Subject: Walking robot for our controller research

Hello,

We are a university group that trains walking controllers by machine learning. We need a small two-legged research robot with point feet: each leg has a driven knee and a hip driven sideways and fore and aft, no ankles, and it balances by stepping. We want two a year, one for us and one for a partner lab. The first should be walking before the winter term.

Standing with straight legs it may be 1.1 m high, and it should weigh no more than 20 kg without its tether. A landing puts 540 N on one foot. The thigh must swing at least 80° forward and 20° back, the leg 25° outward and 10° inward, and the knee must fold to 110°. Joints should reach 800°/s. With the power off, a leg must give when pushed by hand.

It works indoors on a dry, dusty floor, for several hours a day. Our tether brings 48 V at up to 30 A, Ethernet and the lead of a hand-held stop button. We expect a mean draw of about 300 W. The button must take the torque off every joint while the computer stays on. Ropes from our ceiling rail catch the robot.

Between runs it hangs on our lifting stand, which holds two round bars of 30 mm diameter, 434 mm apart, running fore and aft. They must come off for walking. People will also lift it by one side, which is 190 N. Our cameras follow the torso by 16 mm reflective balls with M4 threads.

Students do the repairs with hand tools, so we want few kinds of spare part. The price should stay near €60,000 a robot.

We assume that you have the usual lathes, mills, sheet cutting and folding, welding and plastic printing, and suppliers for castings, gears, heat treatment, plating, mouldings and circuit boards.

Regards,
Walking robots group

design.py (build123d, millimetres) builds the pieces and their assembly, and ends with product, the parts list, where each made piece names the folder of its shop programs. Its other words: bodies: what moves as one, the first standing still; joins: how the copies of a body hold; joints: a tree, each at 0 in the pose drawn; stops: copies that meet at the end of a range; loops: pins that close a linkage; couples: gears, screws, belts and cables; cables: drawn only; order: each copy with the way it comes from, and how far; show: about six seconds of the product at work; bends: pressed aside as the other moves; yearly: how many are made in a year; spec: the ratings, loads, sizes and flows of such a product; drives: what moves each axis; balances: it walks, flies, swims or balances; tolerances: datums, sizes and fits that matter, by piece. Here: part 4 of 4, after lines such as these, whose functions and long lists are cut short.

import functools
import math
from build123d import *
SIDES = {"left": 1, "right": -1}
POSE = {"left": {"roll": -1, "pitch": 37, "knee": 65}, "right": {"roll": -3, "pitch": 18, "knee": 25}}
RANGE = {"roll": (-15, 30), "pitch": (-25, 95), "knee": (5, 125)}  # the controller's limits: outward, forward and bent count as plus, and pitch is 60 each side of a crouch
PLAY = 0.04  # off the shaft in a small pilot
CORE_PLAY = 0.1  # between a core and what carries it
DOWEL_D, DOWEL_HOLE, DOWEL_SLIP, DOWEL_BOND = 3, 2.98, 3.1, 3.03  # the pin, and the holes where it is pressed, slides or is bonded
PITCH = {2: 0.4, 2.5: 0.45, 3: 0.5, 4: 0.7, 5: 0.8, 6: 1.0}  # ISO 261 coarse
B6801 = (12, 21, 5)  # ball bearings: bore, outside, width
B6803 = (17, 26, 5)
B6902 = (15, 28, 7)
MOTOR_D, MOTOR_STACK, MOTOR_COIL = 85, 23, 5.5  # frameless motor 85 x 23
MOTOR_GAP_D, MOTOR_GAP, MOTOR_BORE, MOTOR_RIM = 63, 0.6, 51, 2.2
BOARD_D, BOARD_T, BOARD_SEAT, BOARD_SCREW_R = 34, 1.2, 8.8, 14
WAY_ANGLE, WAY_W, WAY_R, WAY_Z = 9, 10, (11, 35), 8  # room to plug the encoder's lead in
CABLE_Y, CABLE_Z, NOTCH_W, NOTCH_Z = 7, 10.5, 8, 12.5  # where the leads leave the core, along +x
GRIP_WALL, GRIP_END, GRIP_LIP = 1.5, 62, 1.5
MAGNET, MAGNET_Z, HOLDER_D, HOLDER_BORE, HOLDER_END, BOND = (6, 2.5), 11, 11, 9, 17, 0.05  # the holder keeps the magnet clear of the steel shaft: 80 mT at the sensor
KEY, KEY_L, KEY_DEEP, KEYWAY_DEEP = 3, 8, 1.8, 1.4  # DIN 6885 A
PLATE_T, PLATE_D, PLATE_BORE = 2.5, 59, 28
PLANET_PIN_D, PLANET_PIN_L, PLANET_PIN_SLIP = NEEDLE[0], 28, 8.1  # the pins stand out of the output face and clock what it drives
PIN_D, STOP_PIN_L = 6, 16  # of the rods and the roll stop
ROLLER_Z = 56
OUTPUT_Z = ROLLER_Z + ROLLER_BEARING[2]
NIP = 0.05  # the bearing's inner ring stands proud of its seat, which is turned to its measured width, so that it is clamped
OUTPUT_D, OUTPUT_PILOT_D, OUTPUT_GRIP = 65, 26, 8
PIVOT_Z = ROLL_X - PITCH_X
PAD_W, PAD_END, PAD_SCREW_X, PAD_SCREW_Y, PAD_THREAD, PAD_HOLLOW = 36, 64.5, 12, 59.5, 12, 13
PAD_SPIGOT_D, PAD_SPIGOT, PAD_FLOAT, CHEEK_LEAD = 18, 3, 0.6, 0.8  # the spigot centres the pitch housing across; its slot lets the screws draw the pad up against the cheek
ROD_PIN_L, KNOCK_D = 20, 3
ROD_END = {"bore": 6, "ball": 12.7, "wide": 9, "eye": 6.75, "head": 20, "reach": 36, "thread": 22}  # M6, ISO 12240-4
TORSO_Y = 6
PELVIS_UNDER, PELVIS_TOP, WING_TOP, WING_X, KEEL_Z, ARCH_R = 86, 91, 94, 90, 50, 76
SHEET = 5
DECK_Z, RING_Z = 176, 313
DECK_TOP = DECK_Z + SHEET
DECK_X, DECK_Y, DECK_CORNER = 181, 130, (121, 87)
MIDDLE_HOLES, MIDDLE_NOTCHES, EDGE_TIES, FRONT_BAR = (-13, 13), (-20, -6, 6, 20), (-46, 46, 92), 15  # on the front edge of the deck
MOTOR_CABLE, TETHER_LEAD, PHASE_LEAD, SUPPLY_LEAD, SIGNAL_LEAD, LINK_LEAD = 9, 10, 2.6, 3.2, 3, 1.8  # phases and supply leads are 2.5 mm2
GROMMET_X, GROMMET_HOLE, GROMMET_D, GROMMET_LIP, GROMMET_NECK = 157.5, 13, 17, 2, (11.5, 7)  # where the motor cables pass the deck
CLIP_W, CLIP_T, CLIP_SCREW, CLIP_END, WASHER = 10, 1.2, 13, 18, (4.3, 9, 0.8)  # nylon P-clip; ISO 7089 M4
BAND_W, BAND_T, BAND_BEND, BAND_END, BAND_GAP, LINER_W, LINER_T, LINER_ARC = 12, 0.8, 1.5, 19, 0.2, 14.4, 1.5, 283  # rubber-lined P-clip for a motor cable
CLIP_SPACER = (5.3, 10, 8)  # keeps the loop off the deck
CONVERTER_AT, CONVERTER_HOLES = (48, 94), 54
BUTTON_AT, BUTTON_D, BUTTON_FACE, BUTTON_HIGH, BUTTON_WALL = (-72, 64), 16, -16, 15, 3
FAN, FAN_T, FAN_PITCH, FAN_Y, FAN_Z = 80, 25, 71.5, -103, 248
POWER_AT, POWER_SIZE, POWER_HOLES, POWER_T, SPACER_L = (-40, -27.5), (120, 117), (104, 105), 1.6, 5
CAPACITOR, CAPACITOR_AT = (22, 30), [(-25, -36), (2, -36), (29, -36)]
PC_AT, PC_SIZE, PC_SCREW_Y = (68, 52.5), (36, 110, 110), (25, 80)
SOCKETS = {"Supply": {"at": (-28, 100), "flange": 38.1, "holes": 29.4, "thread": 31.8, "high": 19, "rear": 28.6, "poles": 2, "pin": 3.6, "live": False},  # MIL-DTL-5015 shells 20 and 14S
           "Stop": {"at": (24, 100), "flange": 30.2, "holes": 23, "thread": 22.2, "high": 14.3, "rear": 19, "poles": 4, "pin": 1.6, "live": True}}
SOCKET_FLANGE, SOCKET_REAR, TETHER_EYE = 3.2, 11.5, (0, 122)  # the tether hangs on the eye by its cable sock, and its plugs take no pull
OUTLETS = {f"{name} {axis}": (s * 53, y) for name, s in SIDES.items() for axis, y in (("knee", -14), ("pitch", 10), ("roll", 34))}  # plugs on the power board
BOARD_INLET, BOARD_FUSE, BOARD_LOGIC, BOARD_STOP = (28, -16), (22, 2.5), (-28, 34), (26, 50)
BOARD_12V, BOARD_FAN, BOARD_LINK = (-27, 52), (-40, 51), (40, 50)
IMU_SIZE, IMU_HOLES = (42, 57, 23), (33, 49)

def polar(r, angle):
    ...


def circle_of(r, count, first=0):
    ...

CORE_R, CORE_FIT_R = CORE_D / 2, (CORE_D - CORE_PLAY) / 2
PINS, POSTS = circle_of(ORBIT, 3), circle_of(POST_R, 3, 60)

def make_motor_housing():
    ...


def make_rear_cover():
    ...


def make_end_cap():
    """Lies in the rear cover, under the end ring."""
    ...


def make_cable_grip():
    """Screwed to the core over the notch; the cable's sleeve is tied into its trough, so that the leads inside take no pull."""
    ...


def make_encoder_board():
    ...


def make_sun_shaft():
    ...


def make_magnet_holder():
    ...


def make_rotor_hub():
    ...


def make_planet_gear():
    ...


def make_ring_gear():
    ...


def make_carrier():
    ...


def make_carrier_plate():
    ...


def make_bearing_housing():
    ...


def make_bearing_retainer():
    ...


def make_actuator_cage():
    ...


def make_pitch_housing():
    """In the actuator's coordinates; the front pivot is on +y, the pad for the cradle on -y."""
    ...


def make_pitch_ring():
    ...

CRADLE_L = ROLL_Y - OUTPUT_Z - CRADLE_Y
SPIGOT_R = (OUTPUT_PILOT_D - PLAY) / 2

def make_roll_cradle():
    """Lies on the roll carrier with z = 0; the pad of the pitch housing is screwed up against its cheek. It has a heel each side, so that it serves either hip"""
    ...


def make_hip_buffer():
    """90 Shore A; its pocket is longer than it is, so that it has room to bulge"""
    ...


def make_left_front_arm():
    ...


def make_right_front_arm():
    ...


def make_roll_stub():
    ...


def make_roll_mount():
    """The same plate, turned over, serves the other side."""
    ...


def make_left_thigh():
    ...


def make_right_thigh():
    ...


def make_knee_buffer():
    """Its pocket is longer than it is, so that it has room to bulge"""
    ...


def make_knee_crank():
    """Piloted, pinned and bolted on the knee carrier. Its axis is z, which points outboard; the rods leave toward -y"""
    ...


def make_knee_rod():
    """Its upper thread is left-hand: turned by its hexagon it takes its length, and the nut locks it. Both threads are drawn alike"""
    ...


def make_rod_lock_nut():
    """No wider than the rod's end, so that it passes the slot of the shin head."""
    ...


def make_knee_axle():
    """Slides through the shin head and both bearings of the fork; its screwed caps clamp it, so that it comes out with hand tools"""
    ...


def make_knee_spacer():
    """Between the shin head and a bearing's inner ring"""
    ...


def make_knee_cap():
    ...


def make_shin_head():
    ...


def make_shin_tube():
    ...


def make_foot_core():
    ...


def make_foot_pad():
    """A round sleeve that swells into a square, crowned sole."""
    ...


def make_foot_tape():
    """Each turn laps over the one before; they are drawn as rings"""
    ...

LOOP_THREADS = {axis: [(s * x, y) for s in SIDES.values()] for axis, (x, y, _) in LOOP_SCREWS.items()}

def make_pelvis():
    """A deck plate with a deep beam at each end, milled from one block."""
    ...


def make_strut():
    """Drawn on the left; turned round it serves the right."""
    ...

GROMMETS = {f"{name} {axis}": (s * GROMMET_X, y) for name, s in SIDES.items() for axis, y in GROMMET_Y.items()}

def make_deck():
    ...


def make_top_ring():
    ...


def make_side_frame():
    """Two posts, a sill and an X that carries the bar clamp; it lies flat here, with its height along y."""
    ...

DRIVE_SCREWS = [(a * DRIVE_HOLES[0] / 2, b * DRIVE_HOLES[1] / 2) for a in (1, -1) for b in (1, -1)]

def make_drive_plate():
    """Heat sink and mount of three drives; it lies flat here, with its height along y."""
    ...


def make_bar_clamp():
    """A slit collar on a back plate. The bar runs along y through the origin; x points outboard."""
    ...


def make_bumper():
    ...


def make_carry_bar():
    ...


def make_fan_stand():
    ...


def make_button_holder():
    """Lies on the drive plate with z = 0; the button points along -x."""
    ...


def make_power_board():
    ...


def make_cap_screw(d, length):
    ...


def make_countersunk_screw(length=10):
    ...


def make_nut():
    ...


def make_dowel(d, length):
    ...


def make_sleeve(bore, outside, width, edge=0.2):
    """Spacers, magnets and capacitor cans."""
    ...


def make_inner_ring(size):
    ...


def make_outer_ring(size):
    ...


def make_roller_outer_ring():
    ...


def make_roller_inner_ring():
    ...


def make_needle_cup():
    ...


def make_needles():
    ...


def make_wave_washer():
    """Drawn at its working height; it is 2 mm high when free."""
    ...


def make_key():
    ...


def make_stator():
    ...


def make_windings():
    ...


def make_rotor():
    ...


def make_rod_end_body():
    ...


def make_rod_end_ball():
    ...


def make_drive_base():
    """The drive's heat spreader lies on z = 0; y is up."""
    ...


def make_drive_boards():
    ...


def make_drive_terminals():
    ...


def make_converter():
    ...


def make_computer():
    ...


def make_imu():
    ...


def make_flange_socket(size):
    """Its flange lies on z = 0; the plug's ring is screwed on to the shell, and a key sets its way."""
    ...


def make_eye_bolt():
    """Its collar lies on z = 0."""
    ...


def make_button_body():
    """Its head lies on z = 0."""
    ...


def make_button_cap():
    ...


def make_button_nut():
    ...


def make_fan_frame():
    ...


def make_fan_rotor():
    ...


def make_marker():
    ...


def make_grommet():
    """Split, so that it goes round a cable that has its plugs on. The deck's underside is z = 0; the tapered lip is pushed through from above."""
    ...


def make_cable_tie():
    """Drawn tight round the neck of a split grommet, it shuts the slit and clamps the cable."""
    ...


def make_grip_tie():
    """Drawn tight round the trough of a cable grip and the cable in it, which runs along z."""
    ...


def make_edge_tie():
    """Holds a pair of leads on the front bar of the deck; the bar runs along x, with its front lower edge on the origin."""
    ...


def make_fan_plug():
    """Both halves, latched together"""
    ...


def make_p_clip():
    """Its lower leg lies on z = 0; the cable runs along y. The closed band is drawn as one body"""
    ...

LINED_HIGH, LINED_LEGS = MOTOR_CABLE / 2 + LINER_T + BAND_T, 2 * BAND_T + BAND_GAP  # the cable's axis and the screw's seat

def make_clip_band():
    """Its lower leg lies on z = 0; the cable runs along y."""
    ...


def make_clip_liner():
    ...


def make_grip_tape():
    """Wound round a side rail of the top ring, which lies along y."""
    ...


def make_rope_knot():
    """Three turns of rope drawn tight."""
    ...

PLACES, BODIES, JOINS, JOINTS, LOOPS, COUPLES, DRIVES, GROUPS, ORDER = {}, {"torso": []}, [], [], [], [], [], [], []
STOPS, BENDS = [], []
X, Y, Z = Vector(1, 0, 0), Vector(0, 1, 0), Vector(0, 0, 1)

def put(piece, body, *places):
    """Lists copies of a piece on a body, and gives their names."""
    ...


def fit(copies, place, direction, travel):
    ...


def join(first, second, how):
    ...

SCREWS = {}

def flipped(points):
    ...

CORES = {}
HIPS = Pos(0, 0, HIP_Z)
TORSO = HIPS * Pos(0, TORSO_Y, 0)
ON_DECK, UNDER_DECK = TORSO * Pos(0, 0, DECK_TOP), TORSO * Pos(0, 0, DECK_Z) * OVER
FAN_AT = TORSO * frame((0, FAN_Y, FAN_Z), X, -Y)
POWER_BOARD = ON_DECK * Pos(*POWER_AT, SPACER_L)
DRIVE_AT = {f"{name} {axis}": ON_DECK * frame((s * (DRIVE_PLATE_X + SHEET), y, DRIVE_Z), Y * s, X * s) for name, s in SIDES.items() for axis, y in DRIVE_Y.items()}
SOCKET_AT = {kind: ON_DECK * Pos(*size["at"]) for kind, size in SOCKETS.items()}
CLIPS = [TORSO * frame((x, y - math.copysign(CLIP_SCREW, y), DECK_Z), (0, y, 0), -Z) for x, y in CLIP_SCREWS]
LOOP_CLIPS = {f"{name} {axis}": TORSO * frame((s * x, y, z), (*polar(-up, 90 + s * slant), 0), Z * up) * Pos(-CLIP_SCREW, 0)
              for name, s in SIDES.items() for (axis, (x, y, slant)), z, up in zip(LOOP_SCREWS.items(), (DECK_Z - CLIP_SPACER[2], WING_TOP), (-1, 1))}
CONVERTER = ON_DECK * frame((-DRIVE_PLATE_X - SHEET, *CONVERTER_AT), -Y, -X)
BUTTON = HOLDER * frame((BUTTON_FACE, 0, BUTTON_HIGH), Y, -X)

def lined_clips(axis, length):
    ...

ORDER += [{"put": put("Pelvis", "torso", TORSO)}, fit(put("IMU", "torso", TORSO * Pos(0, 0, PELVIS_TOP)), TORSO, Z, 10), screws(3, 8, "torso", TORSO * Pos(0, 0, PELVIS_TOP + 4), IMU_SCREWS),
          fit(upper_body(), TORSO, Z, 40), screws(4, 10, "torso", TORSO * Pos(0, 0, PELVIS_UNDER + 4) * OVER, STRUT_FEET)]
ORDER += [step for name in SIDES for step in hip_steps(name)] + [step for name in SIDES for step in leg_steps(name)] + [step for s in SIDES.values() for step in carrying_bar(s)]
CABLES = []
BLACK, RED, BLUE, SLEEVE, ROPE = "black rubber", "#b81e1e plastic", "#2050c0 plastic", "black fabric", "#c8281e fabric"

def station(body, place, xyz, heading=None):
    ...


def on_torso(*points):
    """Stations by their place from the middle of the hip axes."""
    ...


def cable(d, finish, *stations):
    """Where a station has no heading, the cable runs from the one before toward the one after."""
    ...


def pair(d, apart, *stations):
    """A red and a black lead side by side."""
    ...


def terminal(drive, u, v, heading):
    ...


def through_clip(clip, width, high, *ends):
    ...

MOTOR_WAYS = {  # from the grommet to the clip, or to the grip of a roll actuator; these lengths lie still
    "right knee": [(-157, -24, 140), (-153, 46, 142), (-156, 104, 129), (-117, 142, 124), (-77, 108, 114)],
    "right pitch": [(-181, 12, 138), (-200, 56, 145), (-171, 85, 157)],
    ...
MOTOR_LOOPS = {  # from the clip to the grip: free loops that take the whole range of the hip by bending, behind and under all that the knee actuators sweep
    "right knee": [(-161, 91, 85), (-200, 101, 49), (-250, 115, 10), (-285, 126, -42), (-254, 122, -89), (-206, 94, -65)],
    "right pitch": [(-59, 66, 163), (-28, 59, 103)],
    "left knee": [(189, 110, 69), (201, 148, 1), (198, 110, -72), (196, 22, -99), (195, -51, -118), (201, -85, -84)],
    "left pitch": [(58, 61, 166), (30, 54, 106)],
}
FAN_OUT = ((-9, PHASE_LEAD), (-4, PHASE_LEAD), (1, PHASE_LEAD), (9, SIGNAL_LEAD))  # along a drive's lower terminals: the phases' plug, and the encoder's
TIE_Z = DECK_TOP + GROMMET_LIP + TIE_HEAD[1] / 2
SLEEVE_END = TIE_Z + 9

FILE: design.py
for joint, run in MOTOR_WAYS.items():
    (name, axis), (body, core) = joint.split(), CORES[joint]
    grommet = [station("torso", TORSO, (*GROMMETS[joint], z), -Z) for z in (SLEEVE_END, TIE_Z, DECK_Z - GROMMET_LIP)]
    outward = SIDES[name] * (1 if axis == "knee" else -1)
    loop = [*through_clip(LOOP_CLIPS[joint], LINER_W, LINED_HIGH, -outward, outward), *on_torso(*MOTOR_LOOPS[joint])] if joint in MOTOR_LOOPS else []
    cable(MOTOR_CABLE, SLEEVE, *grommet, *on_torso(*run), *loop, *[station(body, core, (x, CABLE_Y, CABLE_Z), -X) for x in (GRIP_END, CORE_R + 2)])
    for (u, d), lay in zip(FAN_OUT, circle_of(2.2, 4, 45)):  # the sleeve ends over its tie, and the leads arch singly into their plugs
        start, end = station("torso", TORSO * Pos(*GROMMETS[joint]), (*lay, SLEEVE_END), Z), station("torso", DRIVE_AT[joint], (u, -18, 25), (0, -1, -0.6))
        cable(d, BLACK, start, ("torso", (start[1] + end[1]) / 2 + Z * (0.4 * (end[1] - start[1]).length), None), end)
    for across in (-PHASE_LEAD, 0, PHASE_LEAD):  # the motor's own leads
        cable(PHASE_LEAD, BLACK, *[station(body, core, (x, CABLE_Y + across, NOTCH_Z - PHASE_LEAD / 2), X) for x in (MOTOR_D / 2 - MOTOR_RIM - 1, CORE_R + 2)])
    cable(SIGNAL_LEAD, BLACK, station(body, core, (*polar(BOARD_D / 2, WAY_ANGLE), 6), X), station(body, core, (WAY_R[1] + 4, CABLE_Y, 5.7), X), station(body, core, (CORE_R + 2, CABLE_Y, 7.7), X))

# The supply socket's lead goes round the left side with its spare length, and reaches the power board from below
REAR_CLIP, FRONT_CLIP = (through_clip(clip, CLIP_W, TETHER_LEAD / 2 + CLIP_T, -1, 1) for clip in CLIPS)
cable(TETHER_LEAD, SLEEVE, station("torso", SOCKET_AT["Supply"], (0, 0, -SOCKET_REAR), -Z), *on_torso((6, 114, 137, 1, 0.15, 0)), *REAR_CLIP,
      *on_torso((155, 118, 154), (222, 100, 135), (268, 50, 116), (272, -12, 116), (238, -60, 130), (170, -92, 156)), *FRONT_CLIP, *on_torso((15, -95, 162), (-8, -69, 155)),
      station("torso", POWER_BOARD, (*BOARD_INLET, -8), (0, 0.6, 0.8)))


def outlet(at, heading=Z):
    return station("torso", POWER_BOARD, (*at, POWER_T + 8), heading)


def port(z):
    return station("torso", ON_DECK, (PC_AT[0], PC_AT[1] + PC_SIZE[1] / 2 - 2, z), -Y)


SUPPLY_WAYS = {
    "right knee": [(-96, -42, 224), (-102, -62, 256), (-124, -64, 263), (-136, -66, 252)],
    "right pitch": [(-96, -14, 224), (-102, -22, 256), (-124, -24, 263), (-136, -24, 252)],
    "right roll": [(-95, 14, 218), (-113, 34, 230), (-134, 42, 236), (-146, 62, 250), (-141, 76, 253)],
    "left knee": [(20, -42, 214), (45, -70, 200), (72, -105, 188), (112, -106, 192), (142, -100, 222), (140, -80, 255)],
    "left pitch": [(25, -14, 218), (70, -18, 245), (100, -24, 262), (124, -24, 263), (136, -24, 252)],
    "left roll": [(22, 6, 214), (50, -8, 222), (88, -4, 228), (113, 14, 228), (132, 44, 240), (136, 68, 254)],
}
for drive, run in SUPPLY_WAYS.items():
    pair(SUPPLY_LEAD, (0, 3.5, 0) if "roll" not in drive else (2.6, -2.6, 0), outlet(OUTLETS[drive]), *on_torso(*run), terminal(drive, 0, 26.5, -Y))

BUS = ["left roll", "left pitch", "left knee", "right knee", "right pitch", "right roll"]
BUS_WAYS = [[(152, 52, 232), (158, 25, 240), (152, -2, 232)], [(152, -33, 239), (162, -45, 249), (152, -57, 239)],
            [(156, -84, 238), (140, -94, 212), (110, -96, 191), (60, -88, 185), (-60, -88, 185), (-110, -96, 191), (-140, -94, 212), (-156, -84, 238)],
            [(-152, -57, 239), (-162, -45, 249), (-152, -33, 239)], [(-152, -2, 232), (-158, 25, 240), (-152, 52, 232)]]


def bus_socket(drive, rear, leaving):
    across = (1 if rear else -1) * SIDES[drive.split()[0]]
    return station("torso", DRIVE_AT[drive], (11.5 * across, 12, 23), (0, 0.7, 1) if leaving else (0, -0.7, -1))


cable(3, BLACK, station("torso", ON_DECK, (PC_AT[0], PC_AT[1] + PC_SIZE[1] / 2 - 2, 88), Y), *on_torso((90, 134, 266), (135, 122, 256), (155, 98, 242)), bus_socket(BUS[0], True, False))
for k, run in enumerate(BUS_WAYS):
    cable(3, BLACK, bus_socket(BUS[k], k > 2, True), *on_torso(*run), bus_socket(BUS[k + 1], k < 2, False))


def link_socket(drive, rear, leaving):
    body, at, heading = bus_socket(drive, rear, leaving)
    return body, at - Z * LINK_DROP, heading


# One four-core lead (two torque-off channels, 12 V and ground) goes from the power board through all six drives, beside the bus lead
LINK_DROP, LINK_Y, LINK_Z = 14, TORSO_Y - DECK_Y + LINK_LEAD + 0.3, DECK_TOP + LINK_LEAD / 2
LINK_CROSSING = [(153, -86, 222), (140, -101, 200), (108, -101, 186), (60, -92, 183.5)]
cable(SIGNAL_LEAD, BLACK, outlet(BOARD_LINK), *on_torso((12, 46, 218), (40, 80, 214), (46, 118, 222), (70, 142, 232), (128, 126, 230), (156, 102, 228)), link_socket(BUS[0], True, False))
for k, run in enumerate(BUS_WAYS):
    run = LINK_CROSSING + [(-x, y, z) for x, y, z in reversed(LINK_CROSSING)] if k == 2 else [(x + math.copysign(3, x), y, z - LINK_DROP) for x, y, z in run]
    cable(SIGNAL_LEAD, BLACK, link_socket(BUS[k], k > 2, True), *on_torso(*run), link_socket(BUS[k + 1], k < 2, False))
cable(SIGNAL_LEAD, BLACK, station("torso", SOCKET_AT["Stop"], (0, 0, -SOCKET_REAR), -Z), *on_torso((20, 90, 155), (12, 70, 176), (2, 56, 214), (-10, 38, 218)), outlet(BOARD_STOP, -Z))
cable(3, BLACK, station("torso", TORSO, (0, IMU_SIZE[1] / 2 + 8, PELVIS_TOP + 13), Y), *on_torso((4, 80, 110), (44, 122, 134), (58, 119, 180, 0, 0, 1), (60, 131, 212)), port(44))
pair(1.8, (2.4, 0, 0), outlet(BOARD_LOGIC), *on_torso((-76, 8, 232), (-92, -10, 280), (-112, -16, 292), (-126, -4, 284)), station("torso", CONVERTER, (37, 5, 11), -X))
pair(1.8, (2.4, 0, 0), station("torso", CONVERTER, (37, -10, 11), X), *on_torso((-126, -14, 270), (-110, -26, 278), (-88, -4, 262), (-70, 26, 230)), outlet(BOARD_12V, -Z))
pair(1.8, (0, 0, 2.4), station("torso", CONVERTER, (-37, -10, 11), -X), *on_torso((-110, 116, 252), (-72, 86, 205), (-28, 74, 186), (32, 80, 186), (46, 110, 192), (56, 130, 201)), port(22))
FAN_PLUG = HIPS * Pos(146, -96, 280) * Rot(0, 30, 0)
pair(LINK_LEAD, (0, LINK_LEAD, 0), outlet(BOARD_FAN), *on_torso((-72, 12, 228), (-84, -50, 226), (-102, -100, 194), *[(x, LINK_Y, LINK_Z, 1, 0, 0) for x in (-80, 0, 105)], (146, -106, 204), (166, -102, 254)),
     station("torso", FAN_PLUG, (10, 0, 0), -X))
pair(1.4, (0, 1.6, 0), station("torso", FAN_PLUG, (-10, 0, 0), -X), *on_torso((100, -102, 298), (60, -108, 280)), station("torso", FAN_AT, (*polar(FAN / 2, 30), 12), (-1, -0.2, 0)))
pair(1.4, (0, 0, 2), station("torso", BUTTON, (0, 0, -33), -Z), *on_torso((94, -25, 244), (93, 40, 250), (92, 112, 232), (80, 128, 216)), port(27))

grommets = put("Grommet", "torso", *[TORSO * Pos(*p, DECK_Z) for p in GROMMETS.values()])
neck_ties = put("Cable tie", "torso", *[TORSO * Pos(x, y, TIE_Z) * Rot(0, 0, 90 - math.copysign(90, x)) for x, y in GROMMETS.values()])
for tie, grommet in zip(neck_ties, grommets):
    join([tie], [grommet], "tie")
ORDER += [fit(put("Clip spacer", "torso", *[UNDER_DECK * Pos(*p) for p in flipped(LOOP_THREADS["pitch"])]), TORSO, -Z, 10), *lined_clips("pitch", 16), *lined_clips("knee", 8),
          fit(grommets, TORSO, Z, 10), {"put": neck_ties, "in_place": "tied"}]
edge_ties = put("Edge tie", "torso", *[TORSO * Pos(x, -DECK_Y, DECK_Z) for x in EDGE_TIES])
for tie in edge_ties:
    join([tie], ["Deck-1"], "tie")
ORDER += [{"put": edge_ties, "in_place": "tied"}, fit(put("Fan plug", "torso", FAN_PLUG), HIPS, -Y, 40)]

# The catch ropes are made fast to the side frames; only their knots and free ends are drawn
ORDER.append({"put": put("Rope knot", "torso", HIPS * Pos(-210, TORSO_Y, 267), HIPS * Pos(192, TORSO_Y, 289) * Rot(0, 0, 180)), "in_place": "tied"})
cable(9, ROPE, *on_torso((-140, 6, 300), (-178, 6, 276), (-208, 6, 272), (-240, 6, 292), (-270, 6, 272), (-275, 6, 236)))
cable(9, ROPE, *on_torso((-210, 12, 265), (-205, 60, 250), (-192, 88, 205), (-190, 88, 165), (-196, 84, 120)))
cable(9, ROPE, *on_torso((125, 6, 303), (155, 6, 286), (192, 6, 289), (229, 6, 312), (266, 6, 319), (315, 6, 297), (345, 6, 260)))


def copies(name, piece):
    return [place * piece for place in PLACES[name]]


if __name__ == "__main__":
    assembly = Compound(children=[
        *copies("Pelvis", make_pelvis()),  # Pelvis
        *copies("Motor housing", make_motor_housing()),  # Motor housing
        *copies("Rear cover", make_rear_cover()),  # Rear cover
        *copies("End cap", make_end_cap()),  # End cap
        *copies("Encoder board", make_encoder_board()),  # Encoder board
        *copies("Sun shaft", make_sun_shaft()),  # Sun shaft
        *copies("Rotor hub", make_rotor_hub()),  # Rotor hub
        *copies("Planet gear", make_planet_gear()),  # Planet gear
        *copies("Ring gear", make_ring_gear()),  # Ring gear
        *copies("Carrier", make_carrier()),  # Carrier
        *copies("Carrier plate", make_carrier_plate()),  # Carrier plate
        *copies("Bearing housing", make_bearing_housing()),  # Bearing housing
        *copies("Bearing retainer", make_bearing_retainer()),  # Bearing retainer
        *copies("Actuator cage", make_actuator_cage()),  # Actuator cage
        *copies("Pitch housing", make_pitch_housing()),  # Pitch housing
        *copies("Pitch ring", make_pitch_ring()),  # Pitch ring
        *copies("Roll cradle", make_roll_cradle()),  # Roll cradle
        *copies("Left front arm", make_left_front_arm()),  # Left front arm
        *copies("Right front arm", make_right_front_arm()),  # Right front arm
        *copies("Roll stub", make_roll_stub()),  # Roll stub
        *copies("Roll mount", make_roll_mount()),  # Roll mount
        *copies("Left thigh", make_left_thigh()),  # Left thigh
        *copies("Right thigh", make_right_thigh()),  # Right thigh
        *copies("Knee crank", make_knee_crank()),  # Knee crank
        *copies("Knee buffer", make_knee_buffer()),  # Knee buffer
        *copies("Knee rod", make_knee_rod()),  # Knee rod
        *copies("Hip buffer", make_hip_buffer()),  # Hip buffer
        *copies("Knee axle", make_knee_axle()),  # Knee axle
        *copies("Knee spacer", make_knee_spacer()),  # Knee spacer
        *copies("Knee cap", make_knee_cap()),  # Knee cap
        *copies("Shin head", make_shin_head()),  # Shin head
        *copies("Shin tube", make_shin_tube()),  # Shin tube
        *copies("Foot core", make_foot_core()),  # Foot core
        *copies("Foot pad", make_foot_pad()),  # Foot pad
        *copies("Strut", make_strut()),  # Strut
        *copies("Deck", make_deck()),  # Deck
        *copies("Top ring", make_top_ring()),  # Top ring
        *copies("Side frame", make_side_frame()),  # Side frame
        *copies("Drive plate", make_drive_plate()),  # Drive plate
        *copies("Bar clamp", make_bar_clamp()),  # Bar clamp
        *copies("Bumper", make_bumper()),  # Bumper
        *copies("Carry bar", make_carry_bar()),  # Carry bar
        *copies("Fan stand", make_fan_stand()),  # Fan stand
        *copies("Button holder", make_button_holder()),  # Button holder
        *copies("Power board", make_power_board()),  # Power board
        *copies("Magnet holder", make_magnet_holder()),  # Magnet holder
        *copies("Cable grip", make_cable_grip()),  # Cable grip
        *copies("Rod lock nut", make_rod_lock_nut()),  # Rod lock nut
        *copies("Motor stator", make_stator()),  # Motor stator
        *copies("Motor windings", make_windings()),  # Motor windings
        *copies("Motor rotor", make_rotor()),  # Motor rotor
        *copies("Key", make_key()),  # Key
        *copies("Encoder magnet", make_sleeve(0, *MAGNET)),  # Encoder magnet
        *copies("Wave washer", make_wave_washer()),  # Wave washer
        *copies("Bearing 6801 inner ring", make_inner_ring(B6801)),  # Bearing 6801 inner ring
        *copies("Bearing 6801 outer ring", make_outer_ring(B6801)),  # Bearing 6801 outer ring
        *copies("Bearing 6803 inner ring", make_inner_ring(B6803)),  # Bearing 6803 inner ring
        *copies("Bearing 6803 outer ring", make_outer_ring(B6803)),  # Bearing 6803 outer ring
        *copies("Crossed roller inner ring", make_roller_inner_ring()),  # Crossed roller inner ring
        *copies("Crossed roller outer ring", make_roller_outer_ring()),  # Crossed roller outer ring
        *copies("Needle bearing cup", make_needle_cup()),  # Needle bearing cup
        *copies("Needle bearing needles", make_needles()),  # Needle bearing needles
        *copies("Planet pin", make_dowel(PLANET_PIN_D, PLANET_PIN_L)),  # Planet pin

        *copies("Rod pin", make_dowel(PIN_D, ROD_PIN_L)),  # Rod pin
        *copies("Dowel 3x10", make_dowel(3, 10)),  # Dowel 3x10
        *copies("Dowel 3x12", make_dowel(3, 12)),  # Dowel 3x12
        *copies("Stop pin", make_dowel(PIN_D, STOP_PIN_L)),  # Stop pin
        *copies("Bearing 6902 inner ring", make_inner_ring(B6902)),  # Bearing 6902 inner ring
        *copies("Bearing 6902 outer ring", make_outer_ring(B6902)),  # Bearing 6902 outer ring
        *copies("Rod end body, thread lock", make_rod_end_body()),  # Rod end body, thread lock
        *copies("Rod end ball", make_rod_end_ball()),  # Rod end ball
        *copies("Left-hand rod end body, thread lock", make_rod_end_body()),  # Left-hand rod end body, thread lock
        *copies("Left-hand rod end ball", make_rod_end_ball()),  # Left-hand rod end ball
        *copies("Pitch end cap", make_end_cap()),  # Pitch end cap
        *copies("Grommet", make_grommet()),  # Grommet
        *copies("P-clip", make_p_clip()),  # P-clip
        *copies("Washer M4", make_sleeve(*WASHER, 0.05)),  # Washer M4
        *copies("Left foot tape", make_foot_tape()),  # Left foot tape
        *copies("Right foot tape", make_foot_tape()),  # Right foot tape
        *copies("Servo drive base", make_drive_base()),  # Servo drive base
        *copies("Servo drive boards", make_drive_boards()),  # Servo drive boards
        *copies("Servo drive terminals", make_drive_terminals()),  # Servo drive terminals
        *copies("Converter", make_converter()),  # Converter
        *copies("Computer", make_computer()),  # Computer
        *copies("IMU", make_imu()),  # IMU
        *copies("Supply socket", make_flange_socket(SOCKETS["Supply"])),  # Supply socket
        *copies("Stop socket", make_flange_socket(SOCKETS["Stop"])),  # Stop socket
        *copies("Tether eye, thread lock", make_eye_bolt()),  # Tether eye, thread lock
        *copies("Clip spacer", make_sleeve(*CLIP_SPACER)),  # Clip spacer
        *copies("Lined clip band", make_clip_band()),  # Lined clip band
        *copies("Lined clip liner", make_clip_liner()),  # Lined clip liner
        *copies("Power button body", make_button_body()),  # Power button body
        *copies("Power button cap", make_button_cap()),  # Power button cap
        *copies("Power button nut", make_button_nut()),  # Power button nut
        *copies("Fan frame", make_fan_frame()),  # Fan frame
        *copies("Fan rotor", make_fan_rotor()),  # Fan rotor
        *copies("Bus capacitor", make_sleeve(0, *CAPACITOR, 1)),  # Bus capacitor
        *copies("Spacer", make_sleeve(3.2, 6, SPACER_L)),  # Spacer
        *copies("Tracking ball", make_marker()),  # Tracking ball
        *copies("Grip tape", make_grip_tape()),  # Grip tape
        *copies("Countersunk screw M3x10, thread lock", make_countersunk_screw()),  # Countersunk screw M3x10, thread lock
        *copies("Nut M4", make_nut()),  # Nut M4
        *copies("Rope knot", make_rope_knot()),  # Rope knot
        *copies("Cable tie", make_cable_tie()),  # Cable tie
        *copies("Grip tie", make_grip_tie()),  # Grip tie
        *copies("Edge tie", make_edge_tie()),  # Edge tie
        *copies("Fan plug", make_fan_plug()),  # Fan plug
        *copies("Screw M2x5, thread lock", make_cap_screw(2, 5)),  # Screw M2x5, thread lock
        *copies("Screw M2x8, thread lock", make_cap_screw(2, 8)),  # Screw M2x8, thread lock
        *copies("Screw M2.5x8, thread lock", make_cap_screw(2.5, 8)),  # Screw M2.5x8, thread lock
        *copies("Screw M3x8, thread lock", make_cap_screw(3, 8)),  # Screw M3x8, thread lock
        *copies("Screw M3x10, thread lock", make_cap_screw(3, 10)),  # Screw M3x10, thread lock
        *copies("Screw M3x12, thread lock", make_cap_screw(3, 12)),  # Screw M3x12, thread lock
        *copies("Screw M3x14, thread lock", make_cap_screw(3, 14)),  # Screw M3x14, thread lock
        *copies("Screw M3x25, thread lock", make_cap_screw(3, 25)),  # Screw M3x25, thread lock
        *copies("Screw M4x8, thread lock", make_cap_screw(4, 8)),  # Screw M4x8, thread lock
        *copies("Screw M4x10", make_cap_screw(4, 10)),  # Screw M4x10
        *copies("Screw M4x10, thread lock", make_cap_screw(4, 10)),  # Screw M4x10, thread lock
        *copies("Screw M4x12, thread lock", make_cap_screw(4, 12)),  # Screw M4x12, thread lock
        *copies("Screw M4x14, thread lock", make_cap_screw(4, 14)),  # Screw M4x14, thread lock
        *copies("Screw M4x16, thread lock", make_cap_screw(4, 16)),  # Screw M4x16, thread lock
        *copies("Screw M4x14", make_cap_screw(4, 14)),  # Screw M4x14
        *copies("Screw M5x8, thread lock", make_cap_screw(5, 8)),  # Screw M5x8, thread lock
        *copies("Screw M5x16, thread lock", make_cap_screw(5, 16)),  # Screw M5x16, thread lock
        *copies("Screw M5x20, thread lock", make_cap_screw(5, 20)),  # Screw M5x20, thread lock
    ])

AL6061, AL7075, SILVER = "aluminium 6061-T6", "aluminium 7075-T6", "anodised aluminium"
MADE = {
    (AL6061, SILVER): ["Bearing housing", "Actuator cage", "Pitch housing", "Pitch ring", "Pelvis", "Strut", "Deck", "Top ring", "Side frame", "Drive plate"],
    (AL6061, "grey anodised"): ["Motor housing", "Rear cover"],
    (AL6061, "aluminium"): ["Shin tube", "Foot core", "Carry bar", "Magnet holder"],
    (AL7075, SILVER): ["Bearing retainer", "Roll cradle", "Left front arm", "Right front arm", "Roll stub", "Roll mount", "Left thigh", "Right thigh", "Knee crank", "Shin head"],
    (AL7075, "aluminium"): ["Rotor hub", "Carrier", "Carrier plate", "Knee axle", "Knee spacer"],
    (AL7075, "black anodised"): ["Knee cap"],
    ("aluminium 5052-H32", "grey anodised"): ["End cap"],
    ("aluminium 5052-H32", "black anodised"): ["Pitch end cap"],
    ("case-hardening steel 16MnCr5", "steel"): ["Sun shaft", "Planet gear"],
    ("alloy steel 42CrMo4", "steel"): ["Ring gear"],
    ("titanium grade 2", "titanium"): ["Knee rod", "Rod lock nut"],
    ("rubber", "black rubber"): ["Foot pad", "Knee buffer", "Hip buffer"],
    ("foam", "black foam"): ["Bumper"],
    ("PA12", "white plastic"): ["Bar clamp", "Button holder"],
    ("PA12", "black plastic"): ["Fan stand"],
    ("PA12", "red plastic"): ["Cable grip"],
    ("FR4", "green plastic"): ["Encoder board", "Power board"],
}


def bought(name, material, finish, grams, **more):
    return {"bought": name, "material": material, "finish": finish, "grams": grams, **more}


def thread(male, d, start, end, pitch=None, **more):
    return {"male": male, "d": d, "pitch": pitch or PITCH[d], "from": list(start), "to": list(end), **more}


MOTOR = "frameless torque motor 85 x 23, bore 51, 2.4 N m, 48 V, with thermistor and flying leads"
ROLLERS, NEEDLES = "crossed roller bearing 60 x 76 x 8, sealed", "needle bearing HK0810, drawn cup, 8 x 12 x 10"
PIVOT_BEARING = "full-complement ball bearing 6902 MAX for pivots, 15 x 28 x 7, sealed, C0 4.2 kN"  # a side step puts up to 2.5 kN on it
EYE, LEFT_EYE = (f"rod end M6, male, {hand}-hand, bore 6, 6 kN" for hand in ("right", "left"))
EYE_THREAD = (0, 0, -ROD_END["reach"]), (0, 0, ROD_END["thread"] - ROD_END["reach"])
LINED_CLIP = "P-clip 9 mm, band 12 wide, rubber-lined steel, M5"
BLOWER = "axial fan 80 x 80 x 25 with brushless motor, 12 V 2 W, 64 m3/h"
SERVO, SWITCH = "EtherCAT servo drive 48 V, 25 A, 50 A peak, with SSI input, 12 V logic supply and safe torque off", "momentary metal push button switch 16 mm, 3 A"
BOUGHT = {
    "Motor stator": bought(MOTOR, "laminated silicon steel", "dark steel", 291),
    "Motor windings": bought(MOTOR, "copper", "copper", 170),
    "Motor rotor": bought(MOTOR, "steel ring with NdFeB magnets", "nickel", 191),
    "Key": bought(f"parallel key DIN6885 A {KEY} x {KEY} x {KEY_L}, steel C45", "steel C45", "bright steel", 0.5),
    "Encoder magnet": bought(f"encoder magnet {MAGNET[0]} x {MAGNET[1]}, NdFeB N35H, magnetised diametrically", "NdFeB", "nickel", 0.5),
    "Wave washer": bought("wave spring washer for bearing 6801, 20.6 x 17.2 x 0.3, 30 N", "spring steel", "blackened steel", 0.3, flexible=True),
    **{f"Bearing {size} {ring} ring": {"bought": f"BEARING {size}"} for size in (6801, 6803) for ring in ("inner", "outer")},
    **{f"Bearing 6902 {ring} ring": bought(PIVOT_BEARING, "bearing steel 100Cr6", "blackened steel", grams) for ring, grams in (("inner", 7), ("outer", 11))},
    "Crossed roller inner ring": bought(ROLLERS, "bearing steel 100Cr6", "bright steel", 50),
    "Crossed roller outer ring": bought(ROLLERS, "bearing steel 100Cr6", "bright steel", 44),
    "Needle bearing cup": bought(NEEDLES, "case-hardened sheet steel", "bright steel", 1.65),
    "Needle bearing needles": bought(NEEDLES, "bearing steel 100Cr6 needles in a steel cage", "bright steel", 1.35),
    **{name: bought(f"hardened dowel pin {d} m6 x {length}, steel, ISO 8734", "hardened steel", "bright steel", round(d * d * length * 0.0061, 1))
       for name, d, length in (("Rod pin", PIN_D, ROD_PIN_L), ("Stop pin", PIN_D, STOP_PIN_L), ("Dowel 3x10", DOWEL_D, 10), ("Dowel 3x12", DOWEL_D, 12))},
    "Planet pin": bought(f"hardened and ground pin {PLANET_PIN_D} h6 x {PLANET_PIN_L}, steel, 60 HRC", "hardened steel", "bright steel", 11),  # the needles run on it
    "Fan plug": bought("latching wire-to-wire plug and socket, 2 poles, 3 A", "pa66", "black plastic", 1),
    "Rod end body, thread lock": bought(EYE, "zinc steel", "zinc steel", 13.6, threads=[thread(True, 6, *EYE_THREAD)]),
    "Rod end ball": bought(EYE, "bearing steel", "chrome", 5.4),
    "Left-hand rod end body, thread lock": bought(LEFT_EYE, "zinc steel", "zinc steel", 13.6, threads=[thread(True, 6, *EYE_THREAD, hand="left")]),
    "Left-hand rod end ball": bought(LEFT_EYE, "bearing steel", "chrome", 5.4),
    "Left foot tape": bought("PVC tape, 19 wide", "PVC tape", "#1f3fa8 plastic", 6, flexible=True),
    "Right foot tape": bought("cloth tape, 19 wide", "cloth tape", "#d9d2c4 plastic", 6, flexible=True),
    "Servo drive base": bought(SERVO, "aluminium", "aluminium", 22, threads=[thread(False, 3, (*p, 0), (*p, 5)) for p in DRIVE_SCREWS]),
    "Servo drive boards": bought(SERVO, "FR4", "green plastic", 28),
    "Servo drive terminals": bought(SERVO, "PA6", "white plastic", 10),
    "Converter": bought("DC converter 48 V to 12 V, 10 A", "aluminium", "dark grey paint", 130, threads=[thread(False, 3, (*p, 0), (*p, 5)) for p in circle_of(CONVERTER_HOLES / 2, 2, 90)]),
    "Computer": bought("mini PC 12 V 45 W with two Ethernet ports", "aluminium", "black paint", 450, threads=[thread(False, 3, (0, PC_AT[1] - y, 0), (0, PC_AT[1] - y, 8)) for y in PC_SCREW_Y]),
    "IMU": bought("inertial measuring unit, USB, 5 V", "aluminium", "#d4601c paint", 55),
    "Supply socket": bought("flange connector MS3102E20-23P, MIL-DTL-5015, screw-locked, 2 pins of size 8, 46 A", "aluminium shell, rubber insert", "black paint", 35),
    "Stop socket": bought("flange connector MS3102E14S-2S, MIL-DTL-5015, screw-locked, 4 sockets of size 16, 13 A", "aluminium shell, rubber insert", "black paint", 17),
    "Tether eye, thread lock": bought("eye bolt M5 x 10, ring 26 x 16, stainless A4, 50 kg", "stainless steel", "stainless steel", 15, threads=[thread(True, 5, (0, 0, -10), (0, 0, 0))]),
    "Clip spacer": bought("aluminium round spacer M5 x 8, plain, outside 10", "aluminium", "aluminium", 1.2),
    "Lined clip band": bought(LINED_CLIP, "zinc steel", "zinc steel", 5.2),
    "Lined clip liner": bought(LINED_CLIP, "rubber", "black rubber", 1, flexible=True),
    "Power button body": bought(SWITCH, "stainless steel", "stainless steel", 13.7, threads=[thread(True, BUTTON_D, (0, 0, 0), (0, 0, -15), 1)]),
    "Power button cap": bought(SWITCH, "stainless steel", "stainless steel", 2.3),
    "Power button nut": bought("panel nut M16 x 1, 18 across flats, 3 thick", "brass", "nickel", 2.4, threads=[thread(False, BUTTON_D, (0, 0, 0), (0, 0, 3), 1)]),
    "Rope knot": bought("knot in polyester rope 9", "polyester rope", "#c8281e plastic", 10),
    "Fan frame": bought(BLOWER, "pbt, glass-filled", "black plastic", 43.5),
    "Fan rotor": bought(BLOWER, "pbt, glass-filled, on a steel ring magnet", "black plastic", 30),
    "Bus capacitor": bought("snap-in electrolytic capacitor 2200 uF 80 V, 22 x 30", "aluminium", "black plastic", 18),
    "Spacer": bought("aluminium round spacer M3 x 5, plain, outside 6", "aluminium", "aluminium", 0.3),
    "Tracking ball": bought("reflective tracking ball 16 with M4 base", "ABS", "#b9b4b0 plastic", 3, threads=[thread(False, 4, (0, 0, 0), (0, 0, 7))]),
    "Grip tape": bought("foam grip tape, 16 wide", "foam tape", "black foam", 8),
    "Grommet": bought(f"split push-in rubber sleeve grommet for a {GROMMET_HOLE} mm hole, {GROMMET_HOLE} x {MOTOR_CABLE}, {SHEET} mm panel", "rubber", "black rubber", 1.3),
    **{name: bought("cable tie 3.6 x 140, nylon, 180 N", "pa66", f"{colour} plastic", 0.7, flexible=True) for name, colour in (("Cable tie", "black"), ("Grip tie", "black"), ("Edge tie", "white"))},
    "P-clip": bought("nylon P-clip 10 mm, 10 wide, M4, black", "pa6", "black plastic", 0.85, flexible=True),
    "Washer M4": {"bought": "ISO7089 M4", "finish": "blackened steel"},
    "Countersunk screw M3x10, thread lock": {"bought": "ISO10642 M3x10", "finish": "blackened steel"},
    "Nut M4": {"bought": "ISO4032 M4", "finish": "blackened steel"},
    **{name: {"bought": f"ISO4762 M{d}x{length}", "finish": "blackened steel"} for name, (d, length) in SCREWS.items()},
}


def stance(left, right):
    return {f"{name} {axis}": angle - POSE[name][axis] for name, angles in zip(SIDES, (left, right)) for axis, angle in zip(RANGE, angles)}


product = {
    "name": "Point-foot biped research robot",
    "yearly": 2,
    "pieces": {**{name: {"folder": name.replace("Pitch end", "End").lower().replace(" ", "_"), "material": material, "finish": finish} for (material, finish), names in MADE.items() for name in names}, **BOUGHT},
    "bodies": BODIES,
    "joins": JOINS,
    "joints": JOINTS,
    "loops": LOOPS,
    "couples": COUPLES,
    "drives": DRIVES,
    "stops": STOPS,
    "bends": BENDS,
    # Supply rails, drivers and inputs
    #   The tether is three cables in one sock, which hangs on the tether eye: supply and stop button to their screw-locked sockets, Ethernet to a latching port of the computer
    #   48 V, 30 A by the tether, from a battery that also takes the braking current: supply socket, sleeved lead, power board (30 A fuse, surge diodes, MOSFET switch, capacitors)
    #   48 V, 20 A fuse for each drive: an XT60 plug and a pair of 2.5 mm2 leads; a joint draws 28 A for a moment at most
    #   48 V ahead of the switch: 5 A fuse to the converter, 1 A fuse to the stop loop
    #   12 V, 10 A from the converter: a pair to the computer, and a pair to the power board, with a 1 A fuse for the fan and a 3 A fuse for the drives' logic
    #   5 V, 0.5 A from the computer: the IMU, by its USB cable; 5 V, 50 mA from each drive: its encoder board
    #   Each motor (10.5 A, 29 A peak): its own servo drive (25 A, 50 A peak). Its three 2.5 mm2 leads and its thermistor's run unbroken to keyed plugs on the drive; there are no brakes
    #   Each encoder: SSI over RS-422, by a screened lead of three twisted pairs in the motor's sleeve; the screen is earthed at the drive
    #   The encoders read the rotors and commutate them: MA702, whose 390 Hz filter lags by 7 electrical degrees at most
    #   At each start the hanging robot moves every joint gently to its stop. That only tells which turn the rotor is in (one in 36 degrees); the zero is the rotor's stored absolute angle.
    #     The drives' logic keeps the count through a stop of the power
    #   Drives: EtherCAT from the computer, and a four-core lead with logic supply and torque-off from the power board, each from one drive to the next through all six
    #   Stop: the remote button latches and has two contacts. One opens the drives' torque-off inputs; the other opens the precharge and the MOSFET switch, whose body diodes still pass braking current to the battery.
    #     The ropes catch the robot. The computer reads both channels from the drives (torque-off state, bus voltage), and enables them again only on command. The power button starts the computer
    #   Leads end at the plugs and terminals that take them, and a cable of several cores is one line
    "cables": CABLES,
    "tolerances": {**{name: {"datums": [[PLATE_D / 2 - 1, 0, face]], "features": [{"at": [*p, middle], "position": 0.02} for p in PINS]}
                      for name, face, middle in (("Carrier", OUTPUT_Z - NIP, ROLLER_Z), ("Carrier plate", 0, PLATE_T / 2))},
                   "Roll cradle": {"datums": [[OUTPUT_D / 2 - 2, 0, 0], [SPIGOT_R, 0, -1]], "features": [{"at": [PAD_W / 2, PAD_W / 2, CRADLE_L - 3], "place": PLAY / 2}]},
                   "Pitch housing": {"datums": [[PAD_SPIGOT_D / 2 + 2, -PAD_END, PIVOT_Z], [(PAD_SPIGOT_D - CORE_PLAY) / 2, -PAD_END - 1, PIVOT_Z]],
                                     "features": [{"at": [s * PAD_W / 2, -PAD_SCREW_Y, PIVOT_Z], "place": PLAY / 2} for s in (1, -1)]}},
    "order": GROUPS + ORDER,
    "balances": True,
    "show": [{"move": stance(*legs), "seconds": seconds} for legs, seconds in (
        (((0, 62, 105), (-3, 12, 25)), 0.7), (((0, 30, 30), (0, -5, 22)), 0.7), (((-3, 14, 28), (0, 58, 105)), 0.8), (((0, -5, 22), (0, 30, 30)), 0.7),
        (((22, 45, 85), (-3, 18, 28)), 0.9), (((0, 20, 32), (0, 20, 32)), 0.7), (((-3, 18, 28), (22, 45, 85)), 0.9), (tuple(tuple(pose.values()) for pose in POSE.values()), 0.8))],
    "spec": {"grams": 16000 + 1300, "volts": 48, "watts": 300,
             "loads": [{"on": "Foot pad-2", "newtons": 540, "way": [0, 0, 1]}, {"on": "Carry bar-1", "newtons": 190, "way": [0, 0, 1]}]},  # a landing at three times its weight; lifted by one bar
}
